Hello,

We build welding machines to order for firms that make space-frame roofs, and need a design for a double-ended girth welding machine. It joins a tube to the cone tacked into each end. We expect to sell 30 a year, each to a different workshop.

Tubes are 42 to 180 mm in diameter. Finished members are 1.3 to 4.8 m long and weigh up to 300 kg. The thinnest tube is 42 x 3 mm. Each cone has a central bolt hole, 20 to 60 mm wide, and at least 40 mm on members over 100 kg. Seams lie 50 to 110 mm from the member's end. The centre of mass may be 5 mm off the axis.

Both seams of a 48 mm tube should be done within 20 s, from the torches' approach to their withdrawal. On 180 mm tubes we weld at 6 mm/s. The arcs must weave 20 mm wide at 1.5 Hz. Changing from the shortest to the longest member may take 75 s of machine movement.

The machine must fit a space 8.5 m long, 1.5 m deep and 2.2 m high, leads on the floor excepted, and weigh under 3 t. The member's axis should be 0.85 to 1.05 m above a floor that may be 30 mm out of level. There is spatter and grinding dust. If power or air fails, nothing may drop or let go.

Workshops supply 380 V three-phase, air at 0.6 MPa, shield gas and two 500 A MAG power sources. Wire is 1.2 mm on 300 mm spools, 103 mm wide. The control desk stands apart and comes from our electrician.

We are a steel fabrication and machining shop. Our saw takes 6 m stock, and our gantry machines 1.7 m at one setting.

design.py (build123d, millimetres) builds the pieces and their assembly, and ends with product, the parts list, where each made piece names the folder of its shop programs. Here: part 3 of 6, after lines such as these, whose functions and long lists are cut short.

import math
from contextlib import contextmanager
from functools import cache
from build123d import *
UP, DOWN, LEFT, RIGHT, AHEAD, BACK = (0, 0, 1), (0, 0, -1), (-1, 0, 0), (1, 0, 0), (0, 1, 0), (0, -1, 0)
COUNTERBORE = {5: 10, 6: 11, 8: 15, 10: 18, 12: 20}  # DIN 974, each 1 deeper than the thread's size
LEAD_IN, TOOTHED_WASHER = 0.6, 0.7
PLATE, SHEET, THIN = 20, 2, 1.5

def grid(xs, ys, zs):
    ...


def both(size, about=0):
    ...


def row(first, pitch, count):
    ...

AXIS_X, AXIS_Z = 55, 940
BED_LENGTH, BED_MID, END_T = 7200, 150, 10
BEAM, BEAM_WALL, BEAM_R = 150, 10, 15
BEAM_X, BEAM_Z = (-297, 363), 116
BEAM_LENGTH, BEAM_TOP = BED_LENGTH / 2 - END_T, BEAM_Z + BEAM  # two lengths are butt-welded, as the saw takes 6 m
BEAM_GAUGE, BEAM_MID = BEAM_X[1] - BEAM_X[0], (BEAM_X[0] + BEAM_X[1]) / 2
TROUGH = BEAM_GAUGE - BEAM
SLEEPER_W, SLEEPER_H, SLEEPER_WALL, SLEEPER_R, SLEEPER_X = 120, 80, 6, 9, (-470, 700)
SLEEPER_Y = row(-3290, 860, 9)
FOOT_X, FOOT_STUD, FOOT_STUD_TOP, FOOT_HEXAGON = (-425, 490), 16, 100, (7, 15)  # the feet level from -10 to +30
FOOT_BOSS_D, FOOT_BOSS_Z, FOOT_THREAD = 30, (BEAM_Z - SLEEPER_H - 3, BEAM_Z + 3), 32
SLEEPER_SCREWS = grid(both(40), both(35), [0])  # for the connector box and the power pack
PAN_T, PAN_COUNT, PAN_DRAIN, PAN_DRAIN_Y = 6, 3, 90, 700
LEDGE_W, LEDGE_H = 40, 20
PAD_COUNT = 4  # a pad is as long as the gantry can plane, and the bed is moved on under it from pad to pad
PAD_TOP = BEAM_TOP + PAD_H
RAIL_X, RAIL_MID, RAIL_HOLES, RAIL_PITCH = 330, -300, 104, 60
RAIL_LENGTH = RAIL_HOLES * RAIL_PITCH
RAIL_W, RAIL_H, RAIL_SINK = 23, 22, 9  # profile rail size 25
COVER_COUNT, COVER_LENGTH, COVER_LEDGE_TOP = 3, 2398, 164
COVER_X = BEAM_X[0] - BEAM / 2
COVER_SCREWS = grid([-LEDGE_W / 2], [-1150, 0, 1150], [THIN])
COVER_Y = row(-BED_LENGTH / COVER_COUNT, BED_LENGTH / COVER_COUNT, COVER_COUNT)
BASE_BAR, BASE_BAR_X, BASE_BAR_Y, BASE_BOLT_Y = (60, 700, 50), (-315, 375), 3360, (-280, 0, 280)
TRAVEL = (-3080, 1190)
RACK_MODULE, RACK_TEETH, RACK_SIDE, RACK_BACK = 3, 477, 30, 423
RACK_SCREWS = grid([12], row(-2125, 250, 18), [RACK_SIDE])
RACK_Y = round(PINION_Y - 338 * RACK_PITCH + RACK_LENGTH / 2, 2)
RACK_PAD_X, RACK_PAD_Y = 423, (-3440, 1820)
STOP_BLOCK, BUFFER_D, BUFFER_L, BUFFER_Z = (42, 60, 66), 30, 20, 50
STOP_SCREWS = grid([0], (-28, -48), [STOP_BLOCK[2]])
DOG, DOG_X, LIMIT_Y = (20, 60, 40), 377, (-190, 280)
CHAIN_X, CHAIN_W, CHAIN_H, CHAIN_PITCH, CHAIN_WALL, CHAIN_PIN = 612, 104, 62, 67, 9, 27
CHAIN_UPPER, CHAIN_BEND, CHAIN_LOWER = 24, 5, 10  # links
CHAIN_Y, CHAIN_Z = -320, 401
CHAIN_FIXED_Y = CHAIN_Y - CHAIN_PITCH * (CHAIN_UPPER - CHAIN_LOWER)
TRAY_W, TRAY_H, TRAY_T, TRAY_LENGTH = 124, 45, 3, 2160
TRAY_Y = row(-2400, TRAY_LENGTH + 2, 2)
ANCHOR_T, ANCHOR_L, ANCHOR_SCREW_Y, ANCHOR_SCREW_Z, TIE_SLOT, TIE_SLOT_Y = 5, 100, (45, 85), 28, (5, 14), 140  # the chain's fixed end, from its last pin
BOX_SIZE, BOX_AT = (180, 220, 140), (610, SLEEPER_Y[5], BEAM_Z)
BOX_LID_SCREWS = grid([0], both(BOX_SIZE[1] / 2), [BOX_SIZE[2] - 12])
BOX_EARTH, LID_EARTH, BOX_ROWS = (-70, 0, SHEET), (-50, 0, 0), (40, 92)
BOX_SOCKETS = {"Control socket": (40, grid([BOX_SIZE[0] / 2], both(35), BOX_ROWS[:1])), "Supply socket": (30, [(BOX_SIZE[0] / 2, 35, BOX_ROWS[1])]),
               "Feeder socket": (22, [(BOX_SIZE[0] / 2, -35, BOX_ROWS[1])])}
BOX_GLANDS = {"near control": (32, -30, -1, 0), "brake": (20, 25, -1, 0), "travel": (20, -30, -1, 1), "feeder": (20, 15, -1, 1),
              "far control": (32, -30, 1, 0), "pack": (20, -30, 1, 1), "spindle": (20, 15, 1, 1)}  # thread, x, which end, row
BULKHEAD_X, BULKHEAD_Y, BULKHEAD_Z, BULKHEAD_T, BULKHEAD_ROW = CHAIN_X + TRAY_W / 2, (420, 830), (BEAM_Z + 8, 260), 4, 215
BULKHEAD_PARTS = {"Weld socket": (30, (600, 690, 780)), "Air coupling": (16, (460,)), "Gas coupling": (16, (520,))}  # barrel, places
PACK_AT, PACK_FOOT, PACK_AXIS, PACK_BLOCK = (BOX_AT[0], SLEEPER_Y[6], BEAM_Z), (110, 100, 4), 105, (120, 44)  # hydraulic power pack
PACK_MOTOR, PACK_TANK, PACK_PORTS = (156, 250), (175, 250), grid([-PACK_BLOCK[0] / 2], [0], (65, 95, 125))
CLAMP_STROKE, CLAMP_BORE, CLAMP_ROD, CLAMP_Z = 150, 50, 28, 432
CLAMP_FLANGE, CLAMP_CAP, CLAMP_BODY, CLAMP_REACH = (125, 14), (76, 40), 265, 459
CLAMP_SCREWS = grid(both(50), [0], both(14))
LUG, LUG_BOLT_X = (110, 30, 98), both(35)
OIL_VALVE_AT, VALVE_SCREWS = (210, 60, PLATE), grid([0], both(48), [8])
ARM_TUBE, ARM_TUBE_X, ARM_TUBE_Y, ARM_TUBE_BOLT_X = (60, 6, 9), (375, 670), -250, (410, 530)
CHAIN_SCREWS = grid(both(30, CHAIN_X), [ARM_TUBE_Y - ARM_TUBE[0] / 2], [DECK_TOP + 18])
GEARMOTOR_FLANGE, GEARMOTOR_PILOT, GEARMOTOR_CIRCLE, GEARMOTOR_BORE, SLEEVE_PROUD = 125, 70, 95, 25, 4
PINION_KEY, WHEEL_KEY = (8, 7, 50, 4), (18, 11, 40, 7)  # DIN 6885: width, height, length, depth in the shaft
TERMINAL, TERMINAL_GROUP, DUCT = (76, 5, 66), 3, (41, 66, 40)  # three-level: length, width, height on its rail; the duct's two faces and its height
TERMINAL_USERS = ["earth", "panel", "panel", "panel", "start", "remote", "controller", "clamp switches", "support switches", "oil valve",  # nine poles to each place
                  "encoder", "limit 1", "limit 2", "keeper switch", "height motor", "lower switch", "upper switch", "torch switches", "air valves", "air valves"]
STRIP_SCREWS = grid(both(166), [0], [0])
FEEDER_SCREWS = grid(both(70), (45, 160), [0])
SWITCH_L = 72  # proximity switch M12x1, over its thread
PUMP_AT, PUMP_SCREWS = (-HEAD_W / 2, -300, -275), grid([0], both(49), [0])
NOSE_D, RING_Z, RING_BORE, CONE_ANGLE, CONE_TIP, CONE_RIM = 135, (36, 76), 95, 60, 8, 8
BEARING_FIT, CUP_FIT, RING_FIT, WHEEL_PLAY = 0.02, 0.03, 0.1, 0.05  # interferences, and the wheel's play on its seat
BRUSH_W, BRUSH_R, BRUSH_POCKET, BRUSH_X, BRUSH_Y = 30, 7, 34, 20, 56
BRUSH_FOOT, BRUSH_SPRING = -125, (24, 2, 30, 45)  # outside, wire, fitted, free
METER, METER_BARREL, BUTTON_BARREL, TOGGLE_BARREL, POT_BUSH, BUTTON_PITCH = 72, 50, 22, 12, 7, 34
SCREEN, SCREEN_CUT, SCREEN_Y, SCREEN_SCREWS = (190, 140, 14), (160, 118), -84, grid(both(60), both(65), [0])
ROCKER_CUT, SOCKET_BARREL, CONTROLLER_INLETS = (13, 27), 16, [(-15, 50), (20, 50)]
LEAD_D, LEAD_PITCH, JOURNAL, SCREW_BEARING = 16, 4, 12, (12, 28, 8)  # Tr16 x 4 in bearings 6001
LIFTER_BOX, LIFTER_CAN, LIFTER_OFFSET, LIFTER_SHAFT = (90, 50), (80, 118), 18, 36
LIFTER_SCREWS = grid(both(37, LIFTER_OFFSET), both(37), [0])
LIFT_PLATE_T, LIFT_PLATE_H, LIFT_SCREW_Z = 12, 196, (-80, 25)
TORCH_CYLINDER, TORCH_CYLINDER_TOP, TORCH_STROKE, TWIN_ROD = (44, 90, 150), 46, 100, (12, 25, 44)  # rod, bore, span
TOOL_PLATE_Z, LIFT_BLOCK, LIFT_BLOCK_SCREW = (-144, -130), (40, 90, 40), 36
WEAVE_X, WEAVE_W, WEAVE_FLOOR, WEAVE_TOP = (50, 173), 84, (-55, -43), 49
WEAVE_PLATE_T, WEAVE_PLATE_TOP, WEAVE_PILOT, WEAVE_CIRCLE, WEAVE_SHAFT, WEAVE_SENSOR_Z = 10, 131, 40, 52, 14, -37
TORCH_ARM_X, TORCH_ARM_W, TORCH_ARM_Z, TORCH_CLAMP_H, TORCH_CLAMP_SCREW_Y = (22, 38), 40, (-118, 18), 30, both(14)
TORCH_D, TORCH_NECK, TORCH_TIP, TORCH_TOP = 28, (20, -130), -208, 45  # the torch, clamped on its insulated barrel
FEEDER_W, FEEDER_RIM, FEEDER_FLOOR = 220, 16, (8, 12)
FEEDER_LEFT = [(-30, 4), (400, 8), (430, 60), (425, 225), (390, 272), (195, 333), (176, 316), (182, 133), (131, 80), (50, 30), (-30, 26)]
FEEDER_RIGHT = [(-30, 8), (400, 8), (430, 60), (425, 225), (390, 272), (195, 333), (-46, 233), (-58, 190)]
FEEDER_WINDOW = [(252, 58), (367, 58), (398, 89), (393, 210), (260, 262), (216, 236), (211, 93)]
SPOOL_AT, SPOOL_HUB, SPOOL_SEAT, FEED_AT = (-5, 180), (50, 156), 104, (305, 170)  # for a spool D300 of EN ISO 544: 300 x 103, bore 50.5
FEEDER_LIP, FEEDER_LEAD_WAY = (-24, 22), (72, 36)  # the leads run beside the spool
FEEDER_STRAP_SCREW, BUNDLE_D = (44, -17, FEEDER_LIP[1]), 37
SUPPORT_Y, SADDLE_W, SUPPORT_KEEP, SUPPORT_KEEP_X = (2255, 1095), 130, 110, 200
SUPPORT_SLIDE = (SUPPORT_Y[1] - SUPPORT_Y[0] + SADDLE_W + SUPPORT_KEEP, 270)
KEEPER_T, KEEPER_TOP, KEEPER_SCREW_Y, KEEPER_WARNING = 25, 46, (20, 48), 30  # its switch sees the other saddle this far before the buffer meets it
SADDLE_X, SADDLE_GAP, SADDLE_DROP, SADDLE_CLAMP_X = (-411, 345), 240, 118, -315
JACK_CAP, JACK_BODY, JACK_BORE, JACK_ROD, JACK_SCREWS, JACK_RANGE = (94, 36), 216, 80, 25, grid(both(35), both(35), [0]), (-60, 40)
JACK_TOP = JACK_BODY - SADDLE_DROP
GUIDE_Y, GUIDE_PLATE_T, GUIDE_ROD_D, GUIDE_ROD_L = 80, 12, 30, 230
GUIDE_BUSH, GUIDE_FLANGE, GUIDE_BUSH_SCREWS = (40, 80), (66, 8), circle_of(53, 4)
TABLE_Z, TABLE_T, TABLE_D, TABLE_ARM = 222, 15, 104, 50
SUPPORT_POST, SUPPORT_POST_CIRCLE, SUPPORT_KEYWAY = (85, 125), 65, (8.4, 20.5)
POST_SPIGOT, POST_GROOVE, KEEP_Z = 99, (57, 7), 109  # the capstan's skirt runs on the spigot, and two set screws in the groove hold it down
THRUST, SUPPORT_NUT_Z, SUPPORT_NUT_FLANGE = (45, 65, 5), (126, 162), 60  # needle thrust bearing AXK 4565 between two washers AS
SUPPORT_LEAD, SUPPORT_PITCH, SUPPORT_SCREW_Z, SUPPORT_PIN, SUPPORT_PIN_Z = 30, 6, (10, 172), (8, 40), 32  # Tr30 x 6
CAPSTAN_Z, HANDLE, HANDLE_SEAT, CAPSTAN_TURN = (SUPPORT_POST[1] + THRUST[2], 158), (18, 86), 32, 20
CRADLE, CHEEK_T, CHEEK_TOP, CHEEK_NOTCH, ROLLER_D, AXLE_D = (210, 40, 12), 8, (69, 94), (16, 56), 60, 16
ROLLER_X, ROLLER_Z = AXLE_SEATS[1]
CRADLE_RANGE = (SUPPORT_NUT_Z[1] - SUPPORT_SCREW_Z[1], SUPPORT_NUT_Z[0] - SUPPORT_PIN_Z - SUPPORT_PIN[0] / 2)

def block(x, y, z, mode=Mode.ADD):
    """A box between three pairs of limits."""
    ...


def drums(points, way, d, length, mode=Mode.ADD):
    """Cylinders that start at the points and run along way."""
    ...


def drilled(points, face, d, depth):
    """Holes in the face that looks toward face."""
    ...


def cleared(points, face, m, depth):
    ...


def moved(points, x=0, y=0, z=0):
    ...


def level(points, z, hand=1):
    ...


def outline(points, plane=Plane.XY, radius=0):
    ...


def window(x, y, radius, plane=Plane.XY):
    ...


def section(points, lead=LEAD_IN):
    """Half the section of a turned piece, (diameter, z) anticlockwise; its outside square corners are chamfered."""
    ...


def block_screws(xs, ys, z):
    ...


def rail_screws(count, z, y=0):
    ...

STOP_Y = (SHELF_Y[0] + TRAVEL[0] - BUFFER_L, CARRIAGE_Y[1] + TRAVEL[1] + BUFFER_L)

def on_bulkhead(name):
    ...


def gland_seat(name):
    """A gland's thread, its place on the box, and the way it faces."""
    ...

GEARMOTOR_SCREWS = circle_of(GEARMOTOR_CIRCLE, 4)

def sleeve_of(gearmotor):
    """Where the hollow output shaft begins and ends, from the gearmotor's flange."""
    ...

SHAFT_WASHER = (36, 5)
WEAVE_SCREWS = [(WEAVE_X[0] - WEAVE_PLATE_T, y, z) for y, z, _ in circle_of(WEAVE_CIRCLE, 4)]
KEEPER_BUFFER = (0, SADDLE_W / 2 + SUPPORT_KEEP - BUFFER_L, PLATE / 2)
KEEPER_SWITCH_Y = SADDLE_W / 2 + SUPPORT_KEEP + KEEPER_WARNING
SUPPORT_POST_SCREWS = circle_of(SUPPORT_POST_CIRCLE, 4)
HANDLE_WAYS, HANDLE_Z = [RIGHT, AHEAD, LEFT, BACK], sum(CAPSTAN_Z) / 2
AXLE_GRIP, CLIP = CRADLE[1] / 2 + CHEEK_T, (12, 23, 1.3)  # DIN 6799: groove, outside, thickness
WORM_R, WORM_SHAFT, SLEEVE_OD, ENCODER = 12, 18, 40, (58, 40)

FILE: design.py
@cache
def make_reducer(size):
    offset, z, half, reach, face, motor, _, _ = size
    worm = (-offset, 0, z)
    with BuildPart() as case:
        revolve(section([(0, -4), (GEARMOTOR_PILOT - 0.04, -4), (GEARMOTOR_PILOT - 0.04, 0), (GEARMOTOR_FLANGE, 0), (GEARMOTOR_FLANGE, 14), (80, 14), (80, z), (0, z)]), Axis.Z)
        extrude(window((-offset - 34, reach), both(reach), 14, Plane.XY.offset(z)), amount=half - 4, both=True)
        extrude(window((14 - reach, reach - 6), both(reach - 6), 20, Plane.XY.offset(z)), amount=half, both=True)
        drums([worm], AHEAD, 66, face)
        drums(moved([worm], y=face), BACK, round(0.76 * motor), 10)
        drums([(0, 0, z - 16)], UP, 2 * (offset - WORM_R + 4), 32, Mode.SUBTRACT)
        drums(moved([worm], y=-30), AHEAD, 2 * WORM_R + 8, 60, Mode.SUBTRACT)
        drums(moved([worm], y=8 - reach), AHEAD, WORM_SHAFT + 0.1, reach + face, Mode.SUBTRACT)
        drilled([(0, 0, -4)], DOWN, SLEEVE_OD + 0.1, 2 * z)
        drilled([(0, 0, -4)], DOWN, SLEEVE_OD + 8, z - half + 4)
        drilled(GEARMOTOR_SCREWS, DOWN, 8, 14)
    return case.part


@cache
def make_motor(size):
    offset, z, _, _, face, d, length, box = size
    finned = round(0.62 * length)
    with BuildPart() as motor:
        drums([(0, 0, 0)], AHEAD, round(0.76 * d), 24)
        with BuildSketch(Plane.XZ.offset(-24)):
            Circle(d / 2 - 10)
            with PolarLocations(d / 2 - 6.5, 24):
                Rectangle(12, 3)
        extrude(amount=24 - finned)
        drums([(0, finned, 0)], AHEAD, d, length - finned)
        drums([(0, length, 0)], AHEAD, *ENCODER)
        extrude(window((34, 128), both(47), 8, Plane.YZ.offset(d / 2 - 30)), amount=box - d / 2 + 30)
        drums([(0, 0, 0)], AHEAD, WORM_SHAFT + 0.1, length, Mode.SUBTRACT)
        drums([(0, 40, 0)], AHEAD, d / 2 + 0.8, finned - 48, Mode.SUBTRACT)
    return motor.part


@cache
def make_rotor(size):
    _, _, _, reach, face, d, length, _ = size
    with BuildPart() as rotor:
        drums([(0, 8.5 - reach - face, 0)], AHEAD, WORM_SHAFT, reach + face + length - 9)
        drums([(0, -face - 28, 0)], AHEAD, 2 * WORM_R, 56)
        drums([(0, 42, 0)], AHEAD, d / 2, round(0.62 * length) - 52)
    return rotor.part


@cache
def make_worm_wheel(size):
    (low, high), z, d = sleeve_of(size), size[1], 2 * (size[0] - WORM_R) - 1
    with BuildPart() as wheel:
        revolve(section([(GEARMOTOR_BORE, low), (SLEEVE_OD, low), (SLEEVE_OD, z - 15.8), (d, z - 15.8), (d, z + 15.8), (SLEEVE_OD, z + 15.8), (SLEEVE_OD, high), (GEARMOTOR_BORE, high)]), Axis.Z)
        block((0, GEARMOTOR_BORE / 2 + 3.3), both(PINION_KEY[0] / 2), (low, high), Mode.SUBTRACT)
    return wheel.part


CLAMP_FRONT, CLAMP_THREAD = CLAMP_FLANGE[1] + CLAMP_BODY, LUG[1] + 14
CLAMP_PORTS = grid([0], (CLAMP_FLANGE[1] + CLAMP_CAP[1] / 2, CLAMP_FRONT - CLAMP_CAP[1] / 2), [CLAMP_CAP[0] / 2])
CLAMP_SWITCHES, REED = grid([-28], (CLAMP_FLANGE[1] + CLAMP_CAP[1] + 20, CLAMP_FRONT - CLAMP_CAP[1] - 20), [38]), (12, 24, 14)


@cache
def make_clamp_cylinder():
    (side, cap), rear = CLAMP_CAP, CLAMP_FLANGE[1]
    with BuildPart() as cylinder:
        extrude(window(both(CLAMP_FLANGE[0] / 2), both(side / 2), 8, Plane.XZ), amount=rear, dir=AHEAD)
        for y in (rear, CLAMP_FRONT - cap):
            extrude(window(both(side / 2), both(side / 2), 5, Plane.XZ.offset(-y)), amount=cap, dir=AHEAD)
        drums([(0, rear, 0)], AHEAD, CLAMP_BORE + 10, CLAMP_BODY)
        drums(grid(both(28), [rear], both(28)), AHEAD, 10, CLAMP_BODY + 10)
        drums([(0, CLAMP_FRONT, 0)], AHEAD, 42, 12)
        drums(CLAMP_PORTS, UP, 22, 18)  # elbows G3/8
        with Locations(*CLAMP_SWITCHES):
            Box(*REED)
        drums([(0, rear + cap, 0)], AHEAD, CLAMP_BORE + 0.1, CLAMP_BODY - 2 * cap, Mode.SUBTRACT)
        drums([(0, CLAMP_FRONT - cap, 0)], AHEAD, CLAMP_ROD + 0.1, cap + 12, Mode.SUBTRACT)
        cleared(CLAMP_SCREWS, BACK, 10, rear)
    return cylinder.part


@cache
def make_clamp_rod():
    y = CLAMP_FRONT - CLAMP_CAP[1]
    with BuildPart() as rod:
        drums([(0, y, 0)], BACK, CLAMP_BORE, CLAMP_BODY - 2 * CLAMP_CAP[1] - CLAMP_STROKE)
        drums([(0, y, 0)], AHEAD, CLAMP_ROD, CLAMP_REACH - y)
        drums([(0, CLAMP_REACH, 0)], AHEAD, 20, CLAMP_THREAD)
    return rod.part


JACK_ROD_TOP, JACK_THREAD = TABLE_Z + SADDLE_DROP, 35
JACK_PORTS = grid([-JACK_CAP[0] / 2], [0], (JACK_CAP[1] / 2, JACK_BODY - JACK_CAP[1] / 2))
JACK_SWITCHES = grid([-44], [35], (JACK_CAP[1] + 25, JACK_BODY - JACK_CAP[1] - 25))


@cache
def make_jack_cylinder():
    side, cap = JACK_CAP
    with BuildPart() as cylinder:
        for z in (0, JACK_BODY - cap):
            extrude(window(both(side / 2), both(side / 2), 6, Plane.XY.offset(z)), amount=cap)
        drums([(0, 0, 0)], UP, JACK_BORE + 7, JACK_BODY)
        drums(JACK_SCREWS, UP, 10, JACK_BODY)
        drums([(0, 0, JACK_BODY)], UP, 40, 24)
        drums(JACK_PORTS, LEFT, 18, 20)  # flow controls with pilot checks, G3/8
        with Locations(*JACK_SWITCHES):
            Box(*REED, rotation=(90, 0, 0))
        drums([(0, 0, cap)], UP, JACK_BORE + 0.1, JACK_BODY - 2 * cap, Mode.SUBTRACT)
        drums([(0, 0, JACK_BODY - cap)], UP, JACK_ROD + 0.1, cap + 24, Mode.SUBTRACT)
        drilled(JACK_SCREWS, DOWN, 10, 17)
        drilled(level(JACK_SCREWS, JACK_BODY), UP, 10, 17)
    return cylinder.part


@cache
def make_jack_rod():
    low, high, shoulder = JACK_CAP[1] - JACK_RANGE[0], JACK_BODY - JACK_CAP[1] - JACK_RANGE[1], JACK_ROD_TOP - JACK_THREAD
    with BuildPart() as rod:
        revolve(section([(0, low), (JACK_BORE, low), (JACK_BORE, high), (JACK_ROD, high), (JACK_ROD, shoulder), (20, shoulder), (20, JACK_ROD_TOP - 1), (0, JACK_ROD_TOP - 1)]), Axis.Z)
    return rod.part


TWIN_AXES, TWIN_TOP, TWIN_PISTON = grid([0], both(TWIN_ROD[2] / 2), [0]), TORCH_CYLINDER_TOP - 15, 20
TORCH_PORTS = grid([0], [-TORCH_CYLINDER[1] / 2], (TORCH_CYLINDER_TOP - 18, TORCH_CYLINDER_TOP - 95))
TORCH_SWITCHES = grid([2 - TORCH_CYLINDER[0] / 2], [-TWIN_ROD[2] / 2], [TWIN_TOP - TWIN_PISTON / 2]) + grid([2 - TORCH_CYLINDER[0] / 2], [TWIN_ROD[2] / 2], [TWIN_TOP - TWIN_PISTON / 2 - TORCH_STROKE])


@cache
def make_torch_cylinder():
    w, d, h = TORCH_CYLINDER
    with BuildPart() as cylinder:
        extrude(window(both(w / 2), both(d / 2), 3, Plane.XY.offset(TORCH_CYLINDER_TOP)), amount=-h)
        for y in both(TWIN_ROD[2] / 2):
            block((-w / 2, 3 - w / 2), both(2, y), (TORCH_CYLINDER_TOP - h, TORCH_CYLINDER_TOP), Mode.SUBTRACT)  # reed switch slots
        with Locations(*TORCH_SWITCHES):
            Box(4, 4, REED[1])
        drums(TORCH_PORTS, BACK, 14, 20)  # flow controls with pilot checks, G1/8
        drilled(level(TWIN_AXES, TWIN_TOP), UP, TWIN_ROD[1] + 0.1, TORCH_STROKE + TWIN_PISTON)
        drilled(level(TWIN_AXES, TWIN_TOP), UP, TWIN_ROD[0] + 0.1, h)
        cleared(grid([-w / 2], [0], LIFT_SCREW_Z), LEFT, 6, w)
        drilled(grid([-w / 2], [0], LIFT_SCREW_Z), LEFT, COUNTERBORE[6], 4)
    return cylinder.part


@cache
def make_torch_piston():
    with BuildPart() as piston:
        block(both(LIFT_BLOCK[0] / 2), both(LIFT_BLOCK[1] / 2), TOOL_PLATE_Z)
        drums(level(TWIN_AXES, TWIN_TOP), DOWN, TWIN_ROD[0], TWIN_TOP - TOOL_PLATE_Z[1])
        drums(level(TWIN_AXES, TWIN_TOP), DOWN, TWIN_ROD[1], TWIN_PISTON)
        drilled(grid([0], both(LIFT_BLOCK_SCREW), TOOL_PLATE_Z[:1]), DOWN, 6, TOOL_PLATE_Z[1] - TOOL_PLATE_Z[0])
    return piston.part


LIFTER_LEAD = (LIFTER_OFFSET, 0, LIFTER_BOX[1] + LIFTER_CAN[1] - 22)


@cache
def make_height_motor():
    side, h = LIFTER_BOX
    with BuildPart() as motor:
        extrude(window(both(side / 2, LIFTER_OFFSET), both(side / 2), 5), amount=h)
        drums([(LIFTER_OFFSET, 0, h)], UP, *LIFTER_CAN)
        chamfer(motor.edges().group_by(Axis.Z)[-1], 2)
        drums(moved([LIFTER_LEAD], y=-LIFTER_CAN[0] / 2 - 4), AHEAD, 16, LIFTER_CAN[0] + 8)  # brush caps
        cleared(LIFTER_SCREWS, DOWN, 6, h)
        drilled([(0, 0, 0)], DOWN, JOURNAL + 0.1, 30)
        drums([(0, 0, 10)], UP, 40.2, 10.2, Mode.SUBTRACT)
    return motor.part


@cache
def make_height_shaft():
    with BuildPart() as shaft:
        drums([(0, 0, -LIFTER_SHAFT)], UP, JOURNAL, LIFTER_SHAFT + 29)
        drums([(0, 0, 10.1)], UP, 40, 10)
        block((-JOURNAL, 0.5 - JOURNAL / 2), both(JOURNAL), (-LIFTER_SHAFT, -8), Mode.SUBTRACT)
    return shaft.part


WEAVE_RATIO, STEPPER = 10, (57, 56)  # NEMA 23: side, length; the reducer is as long


@cache
def make_weave_motor():
    (side, length), x = STEPPER, WEAVE_X[0]
    with BuildPart() as motor:
        drums([(x, 0, 0)], LEFT, WEAVE_PILOT - 0.04, 3)
        for start, long in ((x, 14), (x + length - 8, length + 8)):
            extrude(window(both(side / 2), both(side / 2), 5, Plane.YZ.offset(start)), amount=long)
        drums([(x, 0, 0)], RIGHT, side - 1, length)
        drilled([(x - 3, 0, 0)], LEFT, WEAVE_SHAFT + 0.1, 24)
        drums([(x + 20, 0, 0)], RIGHT, 44.2, 20.2, Mode.SUBTRACT)
        drums([(x + 40, 0, 0)], RIGHT, 8.1, 2 * length - 42, Mode.SUBTRACT)
        drums([(x + length + 10, 0, 0)], RIGHT, 38.4, length - 20, Mode.SUBTRACT)
        drilled(moved(WEAVE_SCREWS, WEAVE_PLATE_T), LEFT, 5, 10)
    return motor.part


@cache
def make_weave_rotor():
    length, x = STEPPER[1], WEAVE_X[0]
    with BuildPart() as rotor:
        drums([(x + 40.3, 0, 0)], RIGHT, 8, 2 * length - 42.5)
        drums([(x + length + 10.2, 0, 0)], RIGHT, 38, length - 20.4)
    return rotor.part


@cache
def make_weave_shaft():
    with BuildPart() as shaft:
        drums([(TORCH_ARM_X[0], 0, 0)], RIGHT, WEAVE_SHAFT, WEAVE_X[0] + 22 - TORCH_ARM_X[0])
        drums([(WEAVE_X[0] + 20.1, 0, 0)], RIGHT, 44, 20)
        block(TORCH_ARM_X, both(WEAVE_SHAFT), (WEAVE_SHAFT / 2 - 0.5, WEAVE_SHAFT), Mode.SUBTRACT)
    return shaft.part


@cache
def make_valves(height):
    """Two solenoid valves on a manifold, with a coil at each end."""
    with BuildPart() as valve:
        block(both(27), both(56), (0, VALVE_SCREWS[0][2]))
        block(both(27), both(38), (0, 30))
        for x in both(13.5):
            block(both(12.5, x), both(18), (30, height))
            drums([(x, -38, (30 + height) / 2)], AHEAD, 22, 76)
        cleared(VALVE_SCREWS, UP, 6, VALVE_SCREWS[0][2])
    return valve.part


PACK_TERMINALS = (0, -PACK_BLOCK[1] / 2 - 110, PACK_AXIS + PACK_MOTOR[0] / 2 + 20)


@cache
def make_power_pack():
    (w, d, t), (side, thick), axis = PACK_FOOT, PACK_BLOCK, (0, 0, PACK_AXIS)
    with BuildPart() as pack:
        block(both(w / 2), both(d / 2), (0, t))
        block(both(side / 2 - 30), both(thick / 2), (0, PACK_AXIS))
        extrude(window(both(side / 2), both(side / 2, PACK_AXIS), 6, Plane.XZ), amount=thick / 2, both=True)
        for way, (size, length) in ((BACK, PACK_MOTOR), (AHEAD, PACK_TANK)):
            drums([axis], way, 60, thick / 2 + 26)
            drums([Vector(axis) + Vector(way) * (thick / 2 + 26)], way, size, length)
        block(both(45), (PACK_TERMINALS[1] - 40, PACK_TERMINALS[1] + 40), (PACK_AXIS + 50, PACK_TERMINALS[2] + 20))
        drums([(0, PACK_TANK[1] - 40, PACK_AXIS)], UP, 40, PACK_TANK[0] / 2 + 22)  # filler and breather
        drums([(side / 2, 0, PACK_AXIS + 30)], RIGHT, 30, 45)  # reducing valve
        drums([(side / 2, 0, PACK_AXIS - 30)], RIGHT, 22, 28)  # relief valve
        drums([axis], UP, 14, side / 2 + 30)
        drums([(-12, 0, PACK_AXIS + side / 2 + 55)], RIGHT, 63, 28)  # gauge
        cleared(SLEEPER_SCREWS, DOWN, 6, t)
    return pack.part


@cache
def make_oil_distributor():
    height = ARM_TUBE[0] - 2 * ARM_TUBE[1]
    with BuildPart() as distributor:
        block((-20, 40), (-21, height / 2 - 0.1), (3, height - 3))
        drums([(0, 0, 0)], UP, 20, height)
        cleared([(0, 0, 0)], DOWN, 8, height)
    return distributor.part


@cache
def make_oil_pump():
    with BuildPart() as pump:
        block((-8, 0), both(57), both(70))
        extrude(window((-90, -6), both(40), 6, Plane.XY.offset(-75)), amount=155)
        drums([(-48, 0, 80)], UP, 44, 10)
        drums([(-48, 0, -75)], DOWN, 66, 42)
        drums([(-48, 40, -25)], AHEAD, 18, 3)
        drums([(-48, -40, -25)], BACK, 18, 3)
        drums([(-48, 0, -92)], LEFT, 10, 68)
        drums([(-112, 0, -95)], (-1, 0, 12), 10, 140)
        drums([(-123, 0, 37)], (-1, 0, 12), 22, 52)
        cleared(PUMP_SCREWS, RIGHT, 6, 8)
    return pump.part


# ---------------------------------------------------------------- bought: welding gear and chain

NOZZLE_L = 34


@cache
def make_torch():
    z, (neck, step) = TORCH_TIP + NOZZLE_L, TORCH_NECK
    with BuildPart() as torch:
        revolve(section([(0, z), (neck, z), (neck, step - 6), (TORCH_D, step), (TORCH_D, TORCH_TOP - 12), (22, TORCH_TOP), (0, TORCH_TOP)], 0), Axis.Z)
    return torch.part


@cache
def make_nozzle():
    z = TORCH_TIP + NOZZLE_L
    with BuildPart() as nozzle:
        revolve(section([(0, TORCH_TIP + 2), (5, TORCH_TIP + 2), (6, z - 8), (12, z - 8), (12, TORCH_TIP), (14, TORCH_TIP), (TORCH_NECK[0] - 1, TORCH_TIP + 14), (TORCH_NECK[0] - 1, z), (0, z)], 0), Axis.Z)
    return nozzle.part


@cache
def make_brush():
    with BuildPart() as brush:
        extrude(window(both(BRUSH_W / 2 - 0.1, BRUSH_X), both(BRUSH_W / 2 - 0.1), BRUSH_R, Plane.XY.offset(BRUSH_FOOT)), amount=-BRUSH_FOOT - 50)
        drums([(0, -BRUSH_W, 0)], AHEAD, NOSE_D, 2 * BRUSH_W, Mode.SUBTRACT)
    return brush.part


FEEDER_HALF = FEEDER_W / 2
FEED_ROLL_X, SOCKET_AT, HUB_AT = -66, (-50, 398, 190), (FEEDER_HALF - FEEDER_RIM, *SPOOL_AT)

@cache
def make_feeder_frame():
    inner = FEEDER_HALF - FEEDER_RIM
    with BuildPart() as frame:
        for points, x, radius in ((FEEDER_LEFT, -FEEDER_HALF, 10), (FEEDER_RIGHT, inner, 14)):
            plane = Plane.YZ.offset(x)
            with BuildPart(mode=Mode.PRIVATE) as cheek:
                extrude(outline(points, plane, radius), amount=FEEDER_RIM, dir=RIGHT)
                extrude(outline(FEEDER_WINDOW, plane, 14), amount=FEEDER_RIM, dir=RIGHT, mode=Mode.SUBTRACT)
                fillet([e for e in cheek.edges() if e.bounding_box().size.X < 0.1], 3)
            add(cheek.part)
        span = both(inner + 4)
        block(span, (-22, 72), FEEDER_FLOOR)
        block(span, (140, 396), FEEDER_FLOOR)
        block(span, (FEEDER_LIP[0], FEEDER_LIP[0] + 14), (FEEDER_FLOOR[0] + 2, FEEDER_LIP[1]))
        block(span, (186, 189), (FEEDER_FLOOR[0], 130))
        block(span, (186, 189), (270, 310))
        block(span, (416, 419), (165, 222))
        drums([(span[0], 198, 316)], RIGHT, 24, FEEDER_W - 24)
        extrude(outline([(272, 298), (306, 288), (307, 292), (273, 302)], Plane.YZ.offset(span[0])), amount=2 * span[1], dir=RIGHT)
        drums(FEEDER_SCREWS, UP, 24, FEEDER_FLOOR[0])
        cleared(FEEDER_SCREWS, DOWN, 8, FEEDER_FLOOR[1])
        drilled([(FEEDER_LEAD_WAY[0], 186, FEEDER_LEAD_WAY[1] + 4)], BACK, 44, 3)
        drilled([FEEDER_STRAP_SCREW], UP, 4, 9)
        drilled([SOCKET_AT], BACK, 26, 26)
        drilled([HUB_AT], LEFT, 12, FEEDER_RIM)
    return frame.part


@cache
def make_feeder_fittings():
    """The strap that grips the leads, the wire's inlet guide, and the heads of the frame's screws."""
    (x, z), y, bar = FEEDER_LEAD_WAY, FEEDER_LIP[0] + 1, Vector(0, 10, 34).normalized()
    with BuildPart() as fittings:
        with BuildSketch(Plane.XZ.offset(-y)):
            with Locations((x, z + 4)):
                Circle(21.5)
            Polygon((x - 34, FEEDER_LIP[1]), (x + 21.5, FEEDER_LIP[1]), (x + 21.5, z + 4), (x - 21.5, z + 4), (x - 21.5, FEEDER_LIP[1] + 2), (x - 34, FEEDER_LIP[1] + 2), align=None)
            with Locations((x, z + 4)):
                Circle(19.5, mode=Mode.SUBTRACT)
            with Locations((x, FEEDER_LIP[1])):
                Rectangle(39, 2 * (z + 4 - FEEDER_LIP[1]), mode=Mode.SUBTRACT)
        extrude(amount=12, dir=AHEAD)
        drums(moved([FEEDER_STRAP_SCREW], z=2), UP, 8, 3)
        drums([FEEDER_STRAP_SCREW], DOWN, 4, 8)
        block((-45, -5), (174, 186), (70, 105))
        drums(grid((-40, 45, 72), [290], [297]), bar, 11, 2)
        drums([(FEEDER_HALF, *SPOOL_AT)], RIGHT, 18, 6)
    return fittings.part


@cache
def make_feeder_drive():
    y, z = FEED_AT
    with BuildPart() as drive:
        block((-60, 10), both(45, y), (FEEDER_FLOOR[1], z))
        extrude(window(both(70, y + 10), both(62, z), 16, Plane.YZ.offset(FEED_ROLL_X + 2)), amount=30)
        drums([(-34, y, z)], RIGHT, 116, 34)
        drums([(0, y, z)], RIGHT, 96, 56)
        block((-84, FEED_ROLL_X + 2), both(44, y), (z + 26, z + 52))  # pressure arm
        drums([(SOCKET_AT[0], y + 70, SOCKET_AT[2])], AHEAD, 22, SOCKET_AT[1] - y - 70)
        drilled([(FEED_ROLL_X + 2, y, z)], LEFT, 12.1, 40)
        drums([(FEED_ROLL_X + 22, y, z)], RIGHT, 60.2, 10.2, Mode.SUBTRACT)
    return drive.part


@cache
def make_feed_roll():
    with BuildPart() as roll:
        drums([(FEED_ROLL_X, 0, 0)], LEFT, 40, 14)
        drums([(FEED_ROLL_X, 0, 0)], RIGHT, 12, 40)
        drums([(FEED_ROLL_X + 22.1, 0, 0)], RIGHT, 60, 10)
        block((FEED_ROLL_X - 14, FEED_ROLL_X - 11), both(2), both(12), Mode.SUBTRACT)
    return roll.part


@cache
def make_torch_socket():
    with BuildPart() as socket:
        drums([SOCKET_AT], AHEAD, 26, 26)
        drums(moved([SOCKET_AT], y=26), AHEAD, 40, 56)
    return socket.part


@cache
def make_hub_brake():
    with BuildPart() as brake:
        revolve(section([(0, -14), (12, -14), (12, 0), (60, 0), (60, 8), (86, 12), (86, 16), (64, 24), (12, 24), (12, 60), (0, 60)], 0), Axis.Z)
    return brake.part


@cache
def make_spool_hub():
    (d, length), z, seat = SPOOL_HUB, 24, SPOOL_HUB[1] - SPOOL_SEAT - 10
    with BuildPart() as hub:
        revolve(section([(0, 60), (12, 60), (12, z), (d + 6, z), (d + 6, seat), (d, seat), (d, length), (30, length + 12), (0, length + 12)], 0), Axis.Z)
        block(both(4), both(40), (seat + SPOOL_SEAT, seat + SPOOL_SEAT + 6))  # spool catch; it folds in to let the spool on
    return hub.part


def chain_pins():
    """Each pin's place beside the first, with the heading of its link."""
    headings = [180] * CHAIN_UPPER + [180 + 180 * (k + 1) / (CHAIN_BEND + 1) for k in range(CHAIN_BEND)] + [0] * (CHAIN_LOWER + 1)
    y, z, pins = 0, 0, []
    for heading in headings:
        pins.append(Location((y, z), heading))
        y, z = y + CHAIN_PITCH * math.cos(math.radians(heading)), z + CHAIN_PITCH * math.sin(math.radians(heading))
    return pins


def chain_dots(x):
    with BuildSketch(Plane.YZ.offset(x)) as dots:
        with Locations(*chain_pins()[1:]):
            Circle(CHAIN_PIN / 2)
            with Locations((-20, 0), (20, 0)):
                Circle(3.5)
    return dots.sketch


CHAIN_SHOE = ARM_TUBE_Y - ARM_TUBE[0] / 2 - CHAIN_Y
CHAIN_LOW = CHAIN_Z + round(chain_pins()[-1].position.Y, 2) - BEAM_Z  # the lower run's pins over the sleepers


@cache
def make_drag_chain():
    x, links, low = CHAIN_W / 2, chain_pins()[:-1], CHAIN_SCREWS[0][2] - CHAIN_Z - 10
    with BuildPart() as chain:
        with BuildSketch(Plane.YZ.offset(x)) as band:
            with BuildLine():
                Polyline(*[pin.position for pin in chain_pins()[:1] + chain_pins()[CHAIN_UPPER:CHAIN_UPPER + CHAIN_BEND + 1] + chain_pins()[-1:]])
                offset(amount=CHAIN_H / 2)
            make_face()
            Polygon((0, -CHAIN_H / 2), (CHAIN_SHOE - 16, low), (CHAIN_SHOE, low), (CHAIN_SHOE, 8), (0, CHAIN_H / 2), align=None)
        extrude(band.sketch, amount=CHAIN_WALL, dir=LEFT)
        with Locations(*[Plane.YZ.offset(x).location * link * Pos(CHAIN_PITCH / 2, 0) for link in links]):
            Box(1, CHAIN_H + 2, 3, mode=Mode.SUBTRACT)
        mirror(about=Plane.YZ)
        with Locations(*[Plane.YZ.location * link * Pos(CHAIN_PITCH / 2, s * (CHAIN_H / 2 - 3)) for link in links for s in (1, -1)]):
            Box(30, 4, CHAIN_W - 2 * CHAIN_WALL)
        block(both(x), (CHAIN_SHOE - 4, CHAIN_SHOE), (low, low + 20))
        cleared(moved(CHAIN_SCREWS, -CHAIN_X, -CHAIN_Y, -CHAIN_Z), AHEAD, 6, 4)
    return chain.part


@cache
def make_chain_anchor():
    """A side of the chain's fixed end, about the last pin."""
    low, z = TRAY_T + 4 - CHAIN_LOW, ANCHOR_SCREW_Z - CHAIN_LOW
    with BuildPart() as anchor:
        with BuildSketch(Plane.YZ):
            Circle(-low)
            Polygon((0, low), (ANCHOR_L, low), (ANCHOR_L, z + 14), (0, -low), align=None)
            Circle(CHAIN_PIN / 2 + 0.1, mode=Mode.SUBTRACT)
        extrude(amount=ANCHOR_T / 2, both=True)
        drilled(grid([ANCHOR_T / 2], ANCHOR_SCREW_Y, [z]), RIGHT, 5, ANCHOR_T)
    return anchor.part


@cache
def make_chain_bolts():
    with BuildPart() as bolts:
        for s in (1, -1):
            drums([(s * CHAIN_W / 2, 0, 0)], (s, 0, 0), 22, 3)
    return bolts.part


@cache
def make_chain_pins():
    with BuildPart() as pins:
        for s in (1, -1):
            extrude(chain_dots(s * CHAIN_W / 2), amount=s)
    return pins.part


# ---------------------------------------------------------------- bought: electrics

@cache
def make_proximity_switch(d, length):
    with BuildPart() as switch:
        revolve(section([(0, -length - 8), (d / 2 + 1, -length - 8), (d - 1, -length), (d, -length), (d, 0), (0, 0)], 0), Axis.Z)
    return switch.part


@cache
def make_panel_part(barrel, depth, bezel, *steps):
    """A round part for a panel hole: its threaded barrel lies under z = 0; steps are (diameter, height) above."""
    with BuildPart() as part:
        revolve(section([(0, -depth), (barrel, -depth), (barrel, 0), (bezel, 0), *steps, (0, steps[-1][1])], 0), Axis.Z)
    return part.part


METER_DEPTH = 34


@cache
def make_meter():
    with BuildPart() as meter:
        extrude(window(both(METER / 2), both(METER / 2), 3), amount=12)
        block(both(METER / 2 - 4), (-14, METER / 2 - 4), (10.5, 12), Mode.SUBTRACT)
        block(both(0.6), (-14, 24), (10.5, 11.2))
        drums([(0, -24, 12)], UP, 8, 1.5)
        drums([(0, 0, 0)], DOWN, METER_BARREL, METER_DEPTH)
    return meter.part


POT_THREAD, POT_SHAFT = 10, 6


@cache
def make_potentiometer():
    with BuildPart() as pot:
        revolve(section([(0, -12), (22, -12), (22, 0), (POT_BUSH, 0), (POT_BUSH, POT_THREAD), (POT_SHAFT, POT_THREAD), (POT_SHAFT, POT_THREAD + 10), (0, POT_THREAD + 10)], 0), Axis.Z)
    return pot.part


@cache
def make_knob(d):
    with BuildPart() as knob:
        revolve(section([(POT_SHAFT - 0.08, 0), (d + 4, 0), (d + 4, 2), (d, 4), (d - 2, 15), (0, 15), (0, 9.5), (POT_SHAFT - 0.08, 9.5)], 0), Axis.Z)
        block(both(0.6), (0, d), (14, 15), Mode.SUBTRACT)
    return knob.part


PLUG_L = 44


@cache
def make_plug():
    with BuildPart() as plug:
        revolve(section([(SOCKET_BARREL, 2), (22, 2), (22, 14), (19, 14), (18, PLUG_L - 10), (12, PLUG_L - 8), (12, PLUG_L), (0, PLUG_L), (0, 12), (SOCKET_BARREL, 12)], 0), Axis.Z)
    return plug.part


@cache
def make_rocker_switch():
    x, y = ROCKER_CUT[0] / 2, ROCKER_CUT[1] / 2
    with BuildPart() as switch:
        block(both(x - 0.05), both(y - 0.05), (-20, 0))
        block(both(x + 1.5), both(y + 2), (0, 2))
        extrude(outline([(-y + 2, 2), (y - 2, 2), (y - 2, 8), (0, 4.5), (-y + 2, 4)], Plane.YZ), amount=x - 1, both=True)
        for s in (1, -1):
            extrude(outline([(s * (y - 1), -2 * SHEET), (s * (y + 0.5), -2 * SHEET), (s * (y - 1), -14)], Plane.YZ), amount=2, both=True)
    return switch.part


@cache
def make_touch_screen():
    with BuildPart() as screen:
        extrude(window(both(SCREEN[0] / 2), both(SCREEN[1] / 2), 5), amount=SCREEN[2])
        block(both(SCREEN[0] / 2 - 18), both(SCREEN[1] / 2 - 22), (SCREEN[2] - 1, SCREEN[2]), Mode.SUBTRACT)
        extrude(window(both(SCREEN_CUT[0] / 2 - 0.5), both(SCREEN_CUT[1] / 2 - 0.5), 2), amount=-30)
        drilled(SCREEN_SCREWS, DOWN, 4, 8)
    return screen.part


@cache
def make_terminal_strip():
    length, width, height = TERMINAL
    pitch, half = width * TERMINAL_GROUP, width * TERMINAL_GROUP * len(TERMINAL_USERS) / 2
    with BuildPart() as terminals:
        block(both(STRIP_SCREWS[1][0] + 8), both(17.5), (0, 4))  # mounting rail 35
        block(both(half + 8), both(22), (4, 30))  # end stops
        for step in range(3):
            block(both(half), both(length / 2 - 12 * step), (10, height - 28 + 14 * step))
        with Locations(*grid(row(pitch - half, pitch, len(TERMINAL_USERS) - 1), [0], [30])):  # a gap after each device's terminals
            Box(1, length, height, align=(Align.CENTER, Align.CENTER, Align.MIN), mode=Mode.SUBTRACT)
        block(both(half), (0, DUCT[0]), (0, 4))
        block(both(half), DUCT[:2], (0, DUCT[2]))  # in it the control cable's cores fan out to their terminals
        cleared(STRIP_SCREWS, DOWN, 4, 4)
    return terminals.part


# ---------------------------------------------------------------- assembly

PLACES, BODIES, JOINS, ORDER = {}, {}, [], [[]]
JOINTS, STOPS, COUPLES, DRIVES, TOOLS, CABLES, SITES = [], [], [], [], [], [], {}
HERE, LOCKED = [(0, 0, 0)], ", thread lock"


def listed(vector):
    return [round(v, 4) + 0 for v in vector]


class Site:
    """A frame on one body of the machine. The fixed head's frames are mirror images of the moving head's."""

    def __init__(self, body, origin=(0, 0, 0), axes=(RIGHT, AHEAD, UP)):
        self.body, self.origin, self.axes = body, Vector(origin), [Vector(axis) for axis in axes]
        self.mirrored = self.axes[0].cross(self.axes[1]).dot(self.axes[2]) < 0

    def way(self, v):
        return sum((axis * size for axis, size in zip(self.axes, v)), Vector())

    def point(self, p):
        return self.origin + self.way(p)

    def at(self, p=(0, 0, 0), z=UP, turn=0, body=None):
        """A frame in this one; its x axis lies along ours where it can, and is then turned about its z."""
        z = Vector(z).normalized()
        x = Vector(RIGHT if abs(z.X) < 0.1 else UP if abs(z.Z) < 0.1 else BACK).rotate(Axis((0, 0, 0), z), turn)
        return Site(body or self.body, self.point(p), [self.way(v) for v in (x, z.cross(x), z)])

    def unmirrored(self, axis=1):
        return Site(self.body, self.origin, [-v if self.mirrored and k == axis else v for k, v in enumerate(self.axes)])

    def __mul__(self, piece):
        """The piece in this frame; in a mirrored one it is turned over its own plane of symmetry."""
        site = self
        if self.mirrored:
            middle, weight = tuple(piece.bounding_box().center()), tuple(piece.center(CenterOf.MASS))
            axis = min((1, 0, 2), key=lambda k: round(abs(middle[k] - weight[k]), 3))
            site = Site(self.body, self.origin + self.axes[axis] * round(2 * middle[axis], 3), self.axes).unmirrored(axis)
        return Plane(site.origin, x_dir=site.axes[0], z_dir=site.axes[2]).location * piece

    def add(self, name, spots=HERE, z=UP, turn=0):
        """Places copies of a piece, and gives their names."""
        places, first = PLACES.setdefault(name, []), len(PLACES.get(name, []))
        places += [self.at(p, z, turn) for p in spots]
        copies = [f"{name}-{k + 1}" for k in range(first, len(places))]
        BODIES.setdefault(self.body, []).extend(copies)
        return copies

    def step(self, copies, way=UP, travel=200, path=None):
        """The next step of the order: the copies come from way, or along the path."""
        moves = {"path": [listed(self.way(move)) for move in path]} if path else {"from": listed(self.way(way).normalized()), "travel": travel}
        ORDER[-1].append({"put": copies, **(moves if ORDER[-1] else {})})
        return copies

    def put(self, name, spots=HERE, z=UP, turn=0, way=None, travel=200, path=None):
        return self.step(self.add(name, spots, z, turn), way or z, travel, path)

    def screws(self, kind, m, length, spots, face=UP, rise=0, beyond=4, locked=False):
        """Screws whose heads bear rise above the spots."""
        name = f"{kind} M{m}x{length}" + LOCKED * locked
        return self.put(name, [Vector(p) + Vector(face).normalized() * rise for p in spots], face, travel=length + beyond - min(rise, 0))

    def cap_screws(self, m, length, spots, face=UP, rise=0, beyond=4, locked=False):
        return self.screws("Cap screw", m, length, spots, face, rise, beyond, locked)

    def sunk_screws(self, m, length, spots, face=UP, beyond=4, locked=False):
        return self.cap_screws(m, length, spots, face, -m - 1, beyond, locked)

    def set_screws(self, m, length, tips, face):
        return self.screws("Set screw", m, length, tips, face, length, locked=True)

    def button_screws(self, m, length, spots, face=UP, rise=0):
        return self.screws("Button screw", m, length, spots, face, rise)

    @contextmanager
    def bench(self, name, way=UP, travel=300, path=None):
        """What is put inside is built aside, and then goes in as one."""
        ORDER.append([])
        yield
        steps = ORDER.pop()
        ORDER[-1].append({"group": name, "steps": steps})
        self.step(["@" + name], way, travel, path)

    def joint(self, name, kind, on, axis, span=None, **more):
        """Joins this frame's body to the body of the frame on."""
        JOINTS.append({"name": name, "type": kind, "on": on.body, "moves": self.body, "at": listed(self.origin), "axis": listed(self.way(axis)),
                       **({"range": list(span)} if span else {}), **more})


def join(kind, copies, others):
    """Joins each of the copies to its partner among the others, or to all of them if the two lists differ in length."""
    JOINS.extend([a, b, kind] for a, b in (zip(copies, others) if len(copies) == len(others) else [(a, b) for a in copies for b in others]))
    return copies


def stops(joint, span, low, high):
    STOPS.extend({"joint": joint, "at": at, "between": pair} for at, pair in zip(span, (low, high)))


def couple(follows, drive, ratio, between, **more):
    COUPLES.append({"follows": follows, "drive": drive, "ratio": ratio, "between": between, **more})


def drive(joint, by, rated, peak, speed, **more):
    DRIVES.append({"joint": joint, "by": by, "rated": rated, "peak": peak, "speed": speed, **more})


def guide_blocks(site, spots, way, travel):
    return site.step(site.add("Guide block", spots) + site.add("Block seals", spots), way, travel)


def panel_part(site, name, barrel, spots, face, t):
    """A part that goes through a panel t thick, with its nut behind."""
    part = site.put(name, spots, face, travel=50)
    site.put(f"Panel nut M{barrel}", [Vector(p) - Vector(face) * t for p in spots], -Vector(face), travel=40)
    return part


def clinch_nuts(site, spots, face, sheet):
    """Nuts behind the sheet's holes at the spots, for screws that come from face."""
    join("press", site.put("Clinch nut M4", [Vector(p) - Vector(face) * SHEET for p in spots], -Vector(face), travel=8), sheet)


def earth_screw(site, spot):
    """The toothed washer bites through the paint."""
    site.put("Toothed washer", [spot], travel=10)
    site.cap_screws(6, 10, [spot], rise=TOOTHED_WASHER)


def limit_switches(site, faces, looks, wall):
    """Proximity switches that look toward looks, each locked by a nut on the wall's back, which lies wall behind its face."""
    back = -Vector(looks)
    site.put("Limit switch", faces, looks, way=back, travel=wall + 5)
    site.put("Panel nut M12", [Vector(p) + back * wall for p in faces], back, travel=SWITCH_L + 10 - wall)


def socket_and_plug(site, spots, face, t):
    panel_part(site, "Round socket", SOCKET_BARREL, spots, face, t)
    site.put("Round plug", spots, face, travel=20)


def potentiometers(site, knob, spots, face, t):
    pots = site.put("Potentiometer", [Vector(p) - Vector(face) * t for p in spots], face, way=-Vector(face), travel=20)
    site.put("Panel nut M7", spots, face, travel=30)
    join("press", site.put(knob, [Vector(p) + Vector(face) * (POT_THREAD - t + 0.5) for p in spots], face, travel=20), pots)


def gearmotor(site, name, size, output, turn=0):
    """A worm gearmotor with the pinion shaft keyed into it; gives its reducer, worm wheel, motor, rotor and pinion."""
    joint, toward = name.lower(), 1 if name == "Spindle" else -1
    worm, shaft = site.at((-size[0], size[4], size[1])), site.at(turn=turn, body=f"{joint} pinion")
    rotor, end = worm.at(body=f"{joint} rotor"), sleeve_of(size)[toward < 0]
    unit = site.step(site.add(f"{name} reducer") + shaft.add(f"{name} worm wheel") + worm.add(f"{name} motor") + rotor.add(f"{name} rotor"))
    with shaft.bench(f"{joint} pinion", (0, 0, toward)):
        pinion = shaft.put(f"{name} pinion")
        join("press", shaft.put("Pinion key", [(GEARMOTOR_BORE / 2 - PINION_KEY[3], 0, size[1])], way=RIGHT, travel=20), pinion)
    shaft.put("Shaft washer", [(0, 0, end)], (0, 0, -toward), travel=40)
    shaft.cap_screws(8, 20, [(0, 0, end)], (0, 0, -toward), SHAFT_WASHER[1], locked=True)
    shaft.joint(shaft.body, "hinge", site, UP)
    rotor.joint(rotor.body, "hinge", site, AHEAD)
    couple(rotor.body, shaft.body, -output, [unit[3], unit[1]], unit=True)
    SITES[f"{joint} motor"] = worm
    return unit + pinion


def build_bed(bed):
    """Gives the far beams, the rack, the buffers and the support's stop."""
    middle, ledge = bed.at((BEAM_MID, BED_MID, BEAM_Z)), bed.at((COVER_X, BED_MID, COVER_LEDGE_TOP))
    halves = both(BEAM_LENGTH / 2, BED_MID)
    near, far = (bed.put("Beam", grid(BEAM_X, [y], [BEAM_Z + BEAM / 2])) for y in halves)
    join("weld", near, far)
    sleepers = bed.put("Sleeper", grid([0], SLEEPER_Y, [BEAM_Z - SLEEPER_H / 2]), way=DOWN)
    for y, sleeper in zip(SLEEPER_Y, sleepers):
        join("weld", [sleeper], near if y <= BED_MID else far)
    for x in FOOT_X:
        join("weld", bed.put("Foot boss", grid([x], SLEEPER_Y, [0]), way=DOWN), sleepers)
    for k, y in enumerate(row(-2 * BEAM_LENGTH / PAN_COUNT, 2 * BEAM_LENGTH / PAN_COUNT, PAN_COUNT)):
        pan = join("weld", middle.put("Pan", [(0, y, 0)], turn=0 if k else 180), sleepers[3 * k:3 * k + 3])
    for s, beams in ((-1, near), (1, far)):
        join("weld", middle.put("Pan ledge", grid(both((TROUGH - LEDGE_W) / 2), [s * BEAM_LENGTH / 2], [PAN_T])), beams)
        join("weld", middle.put("Bed end", [(0, s * (BEAM_LENGTH + END_T / 2), BEAM / 2)], way=(0, s, 0)), beams)
    for y in row(RAIL_MID - (RAIL_LENGTH - RAIL_LENGTH / PAD_COUNT) / 2, RAIL_LENGTH / PAD_COUNT, PAD_COUNT):
        join("weld", bed.put("Rail pad", grid(both(RAIL_X), [y], [PAD_TOP])), near if y <= BED_MID else far)
    join("weld", ledge.put("Cover ledge", grid([0], COVER_Y, [0]), way=LEFT), near[:1] + 2 * far[:1])
    join("weld", bed.put("Rack pad", [(RACK_PAD_X, 0, PAD_TOP)]), near[1:] + far[1:])
    join("weld", bed.put("Base bar", grid(BASE_BAR_X, [BASE_BAR_Y], [BEAM_TOP + BASE_BAR[2]])), far)
    join("weld", bed.put("Dog", [(DOG_X, y + end + math.copysign(DOG[1] / 2 - 10, end), BEAM_TOP) for y, end in zip(LIMIT_Y, TRAVEL)]), near[1:] + far[1:])
    stop = join("weld", bed.put("Dog", [(BEAM_X[0] + 45, SUPPORT_Y[0] + SUPPORT_SLIDE[1] + SADDLE_W / 2, BEAM_TOP + DOG[1] / 2)], AHEAD, way=UP), far[:1])
    for y, under in zip(TRAY_Y, (sleepers[:3], sleepers[3:5])):
        tray = join("weld", bed.put("Chain tray", [(CHAIN_X, y, BEAM_Z)]), under)
    join("weld", bed.put("Bulkhead", way=RIGHT), tray)
    for name, (barrel, _) in BULKHEAD_PARTS.items():
        panel_part(bed, name, barrel, on_bulkhead(name), RIGHT, BULKHEAD_T)
    for s in (1, -1):
        anchor = bed.at((CHAIN_X + s * TRAY_W / 2, CHAIN_FIXED_Y, BEAM_Z))
        anchor.put("Chain anchor", [(-s * (TRAY_T + ANCHOR_T / 2), 0, CHAIN_LOW)], travel=80)
        anchor.button_screws(5, 8, grid([0], ANCHOR_SCREW_Y, [ANCHOR_SCREW_Z]), (s, 0, 0))
    join("press", middle.put("Drain bush", [(0, 2 * BEAM_LENGTH / PAN_COUNT + PAN_DRAIN_Y, PAN_T)], travel=20), pan)
    bed.put("Thin nut M16", grid(FOOT_X, SLEEPER_Y, FOOT_BOSS_Z[:1]), DOWN, travel=16)
    bed.put("Levelling foot", grid(FOOT_X, SLEEPER_Y, [0]), way=DOWN)
    bed.put("Bed rail", grid(both(RAIL_X), [RAIL_MID], [PAD_TOP]))
    bed.cap_screws(6, 20, [p for x in both(RAIL_X) for p in moved(rail_screws(RAIL_HOLES, PAD_TOP + RAIL_H - RAIL_SINK, RAIL_MID), x)])
    rack = bed.put("Rack", [(RACK_BACK, RACK_Y, PAD_TOP)])
    bed.sunk_screws(8, 30, moved(RACK_SCREWS, RACK_BACK, RACK_Y, PAD_TOP))
    buffers = []
    for y, turn in zip(STOP_Y, (0, 180)):
        end = bed.at((RACK_PAD_X, y, PAD_TOP), turn=turn)
        end.put("Stop block")
        end.sunk_screws(8, 65, STOP_SCREWS)
        buffers += end.put("Buffer", [(0, 0, BUFFER_Z)], AHEAD, travel=20)
    ledge.put("Side cover", grid([0], COVER_Y, [0]), path=[(0, 0, 5), (-200, 0, 0)])
    ledge.button_screws(6, 12, [p for y in COVER_Y for p in moved(COVER_SCREWS, y=y)])
    return far, rack, buffers, stop


def build_connector_box(box):
    lid = box.at((0, 0, BOX_SIZE[2] + 2 * SHEET))
    with box.bench("connector box"):
        sheet = box.put("Connector box")
        for p, face in zip(BOX_LID_SCREWS, (BACK, AHEAD)):
            clinch_nuts(box, [p], face, sheet)
        for m, p, face in map(gland_seat, BOX_GLANDS):
            panel_part(box, f"Cable gland M{m}", m, [p], face, SHEET)
        for name, (barrel, spots) in BOX_SOCKETS.items():
            panel_part(box, name, barrel, spots, RIGHT, SHEET)
    box.cap_screws(6, 12, SLEEPER_SCREWS, rise=SHEET)
    earth_screw(box, BOX_EARTH)
    with lid.bench("connector lid"):
        top = lid.put("Connector lid")
        join("press", lid.put("Earth stud", [LID_EARTH], DOWN, way=UP, travel=20), top)
        lid.put("Toothed washer", moved([LID_EARTH], z=-SHEET), DOWN, travel=20)
        lid.put("Nut M6", moved([LID_EARTH], z=-SHEET - TOOTHED_WASHER), DOWN, travel=20)
    for p, face in zip(BOX_LID_SCREWS, (BACK, AHEAD)):
        box.button_screws(4, 8, [p], face, SHEET)


def build_support(saddle, name):
    """A saddle with its air lift, screw jack and cradle; gives the left and the right saddle plate."""
    jack, turn = saddle.at((0, 0, -SADDLE_DROP)), 0 if name == "far" else 180
    guide, piston = saddle.at((0, 0, JACK_TOP), turn=turn), jack.at(body=f"{name} table")
    table = saddle.at((0, 0, TABLE_Z), turn=turn, body=piston.body)
    capstan, screw = table.at(turn=CAPSTAN_TURN, body=f"{name} capstan"), table.at(body=f"{name} cradle")
    cradle = screw.at((0, 0, SUPPORT_SCREW_Z[1]))
    with saddle.bench(f"{name} saddle"):
        floor = jack.put("Saddle floor")
        drops = join("weld", saddle.put("Saddle drop", grid(both((SADDLE_GAP + PLATE) / 2), [0], [0])), floor)
        plates = join("weld", saddle.put("Left saddle") + saddle.put("Right saddle"), drops)
        unit = jack.step(jack.add("Support cylinder") + piston.add("Support piston"))
        jack.cap_screws(10, 35, JACK_SCREWS, DOWN, PLATE)
    saddle.sunk_screws(6, 20, block_screws(both(RAIL_X, -AXIS_X), [0], PLATE))
    guide.put("Guide plate")
    guide.cap_screws(10, 25, JACK_SCREWS, rise=GUIDE_PLATE_T)
    guide.put("Guide bush", [(0, GUIDE_Y, GUIDE_PLATE_T)], travel=100)
    guide.cap_screws(6, 20, moved(GUIDE_BUSH_SCREWS, y=GUIDE_Y), rise=GUIDE_PLATE_T + GUIDE_FLANGE[1])
    table.put("Support rod", [(0, GUIDE_Y, -TABLE_T - GUIDE_ROD_L)])
    table.put("Thin nut M20", [(0, 0, -TABLE_T)], DOWN, way=UP, travel=40)
    with table.bench(f"{name} screw jack"):
        post = table.put("Support post")
        with screw.bench(f"{name} support screw", DOWN):
            spindle = screw.put("Support screw")
            pin = join("press", screw.put("Support pin", [(SUPPORT_PIN[1] / 2, 0, SUPPORT_PIN_Z)], LEFT, way=RIGHT, travel=50), spindle)
        table.put("Support table", way=DOWN)
        table.cap_screws(8, 30, SUPPORT_POST_SCREWS, DOWN, TABLE_T)
        race = table.step(table.add("Thrust race", [(0, 0, SUPPORT_POST[1])]) + capstan.add("Thrust washer", [(0, 0, CAPSTAN_Z[0])], DOWN))
        with capstan.bench(f"{name} capstan"):
            hub = capstan.put("Capstan hub")
            for way in HANDLE_WAYS:
                join("weld", capstan.put("Capstan handle", [Vector(way) * HANDLE_SEAT + Vector(0, 0, HANDLE_Z)], way, travel=20), hub)
            nut = join("press", capstan.put("Support nut"), hub)
            capstan.set_screws(6, 16, [Vector(-1, -1, 0).normalized() * (THRUST[0] + BEARING_FIT) / 2 + Vector(0, 0, HANDLE_Z)], (-1, -1, 0))
        for s in (1, -1):
            capstan.set_screws(6, 12, [(s * (POST_GROOVE[0] + 1) / 2, 0, KEEP_Z)], (s, 0, 0))
        join("rests", race[:1], post)  # it lies on the post inside the capstan's skirt, under the load
        join("press", race[1:], nut)
    table.cap_screws(12, 35, [(0, GUIDE_Y, 0)])
    with cradle.bench(f"{name} cradle"):
        base = cradle.put("Cradle base")
        cheeks = [join("weld", cradle.put("Cradle cheek", [(0, way[1] * (CRADLE[1] + CHEEK_T) / 2, 0)], way=way), base)[0] for way in (BACK, AHEAD)]
    cradle.cap_screws(12, 30, HERE, rise=CRADLE[2], locked=True)
    for k, x in enumerate(both(ROLLER_X), 1):
        axle = cradle.at((x, 0, ROLLER_Z), AHEAD)
        roller = axle.at(body=f"{name} roller {k}")
        with cradle.bench(f"{name} roller {k}", travel=80):
            pivot = axle.put("Roller axle")
            roller.put("Roller", travel=80)
            axle.put("Axle clip", [(0, 0, AXLE_GRIP + 0.55)], turn=90, way=BACK, travel=30)
        join("rests", pivot, cheeks)  # it is lifted into another pair of slots by hand
        roller.joint(roller.body, "hinge", cradle, UP)
    piston.joint(f"{name} support lift", "slide", saddle, UP, JACK_RANGE)
    stops(f"{name} support lift", JACK_RANGE, unit, unit)
    drive(f"{name} support lift", unit, 3000, 3000, 60)
    capstan.joint(capstan.body, "hinge", table, UP, [-360 * end / SUPPORT_PITCH for end in CRADLE_RANGE[::-1]], holds_by=spindle + nut)
    screw.joint(screw.body, "slide", table, UP, CRADLE_RANGE)
    stops(screw.body, CRADLE_RANGE, base + nut, pin + nut)
    couple(screw.body, capstan.body, -SUPPORT_PITCH / 360, spindle + nut, unit=True)
    SITES[f"{name} jack"] = jack
    return plates


def build_keeper(keeper):
    """Gives its buffer."""
    keeper.put("Keeper")
    keeper.cap_screws(8, 40, grid([0], KEEPER_SCREW_Y, [KEEPER_TOP]))
    limit_switches(keeper, [(0, KEEPER_SWITCH_Y, PLATE + 2)], DOWN, KEEPER_TOP - PLATE - 2)
    SITES["keeper"] = keeper
    return keeper.put("Buffer", [KEEPER_BUFFER], AHEAD, travel=20)
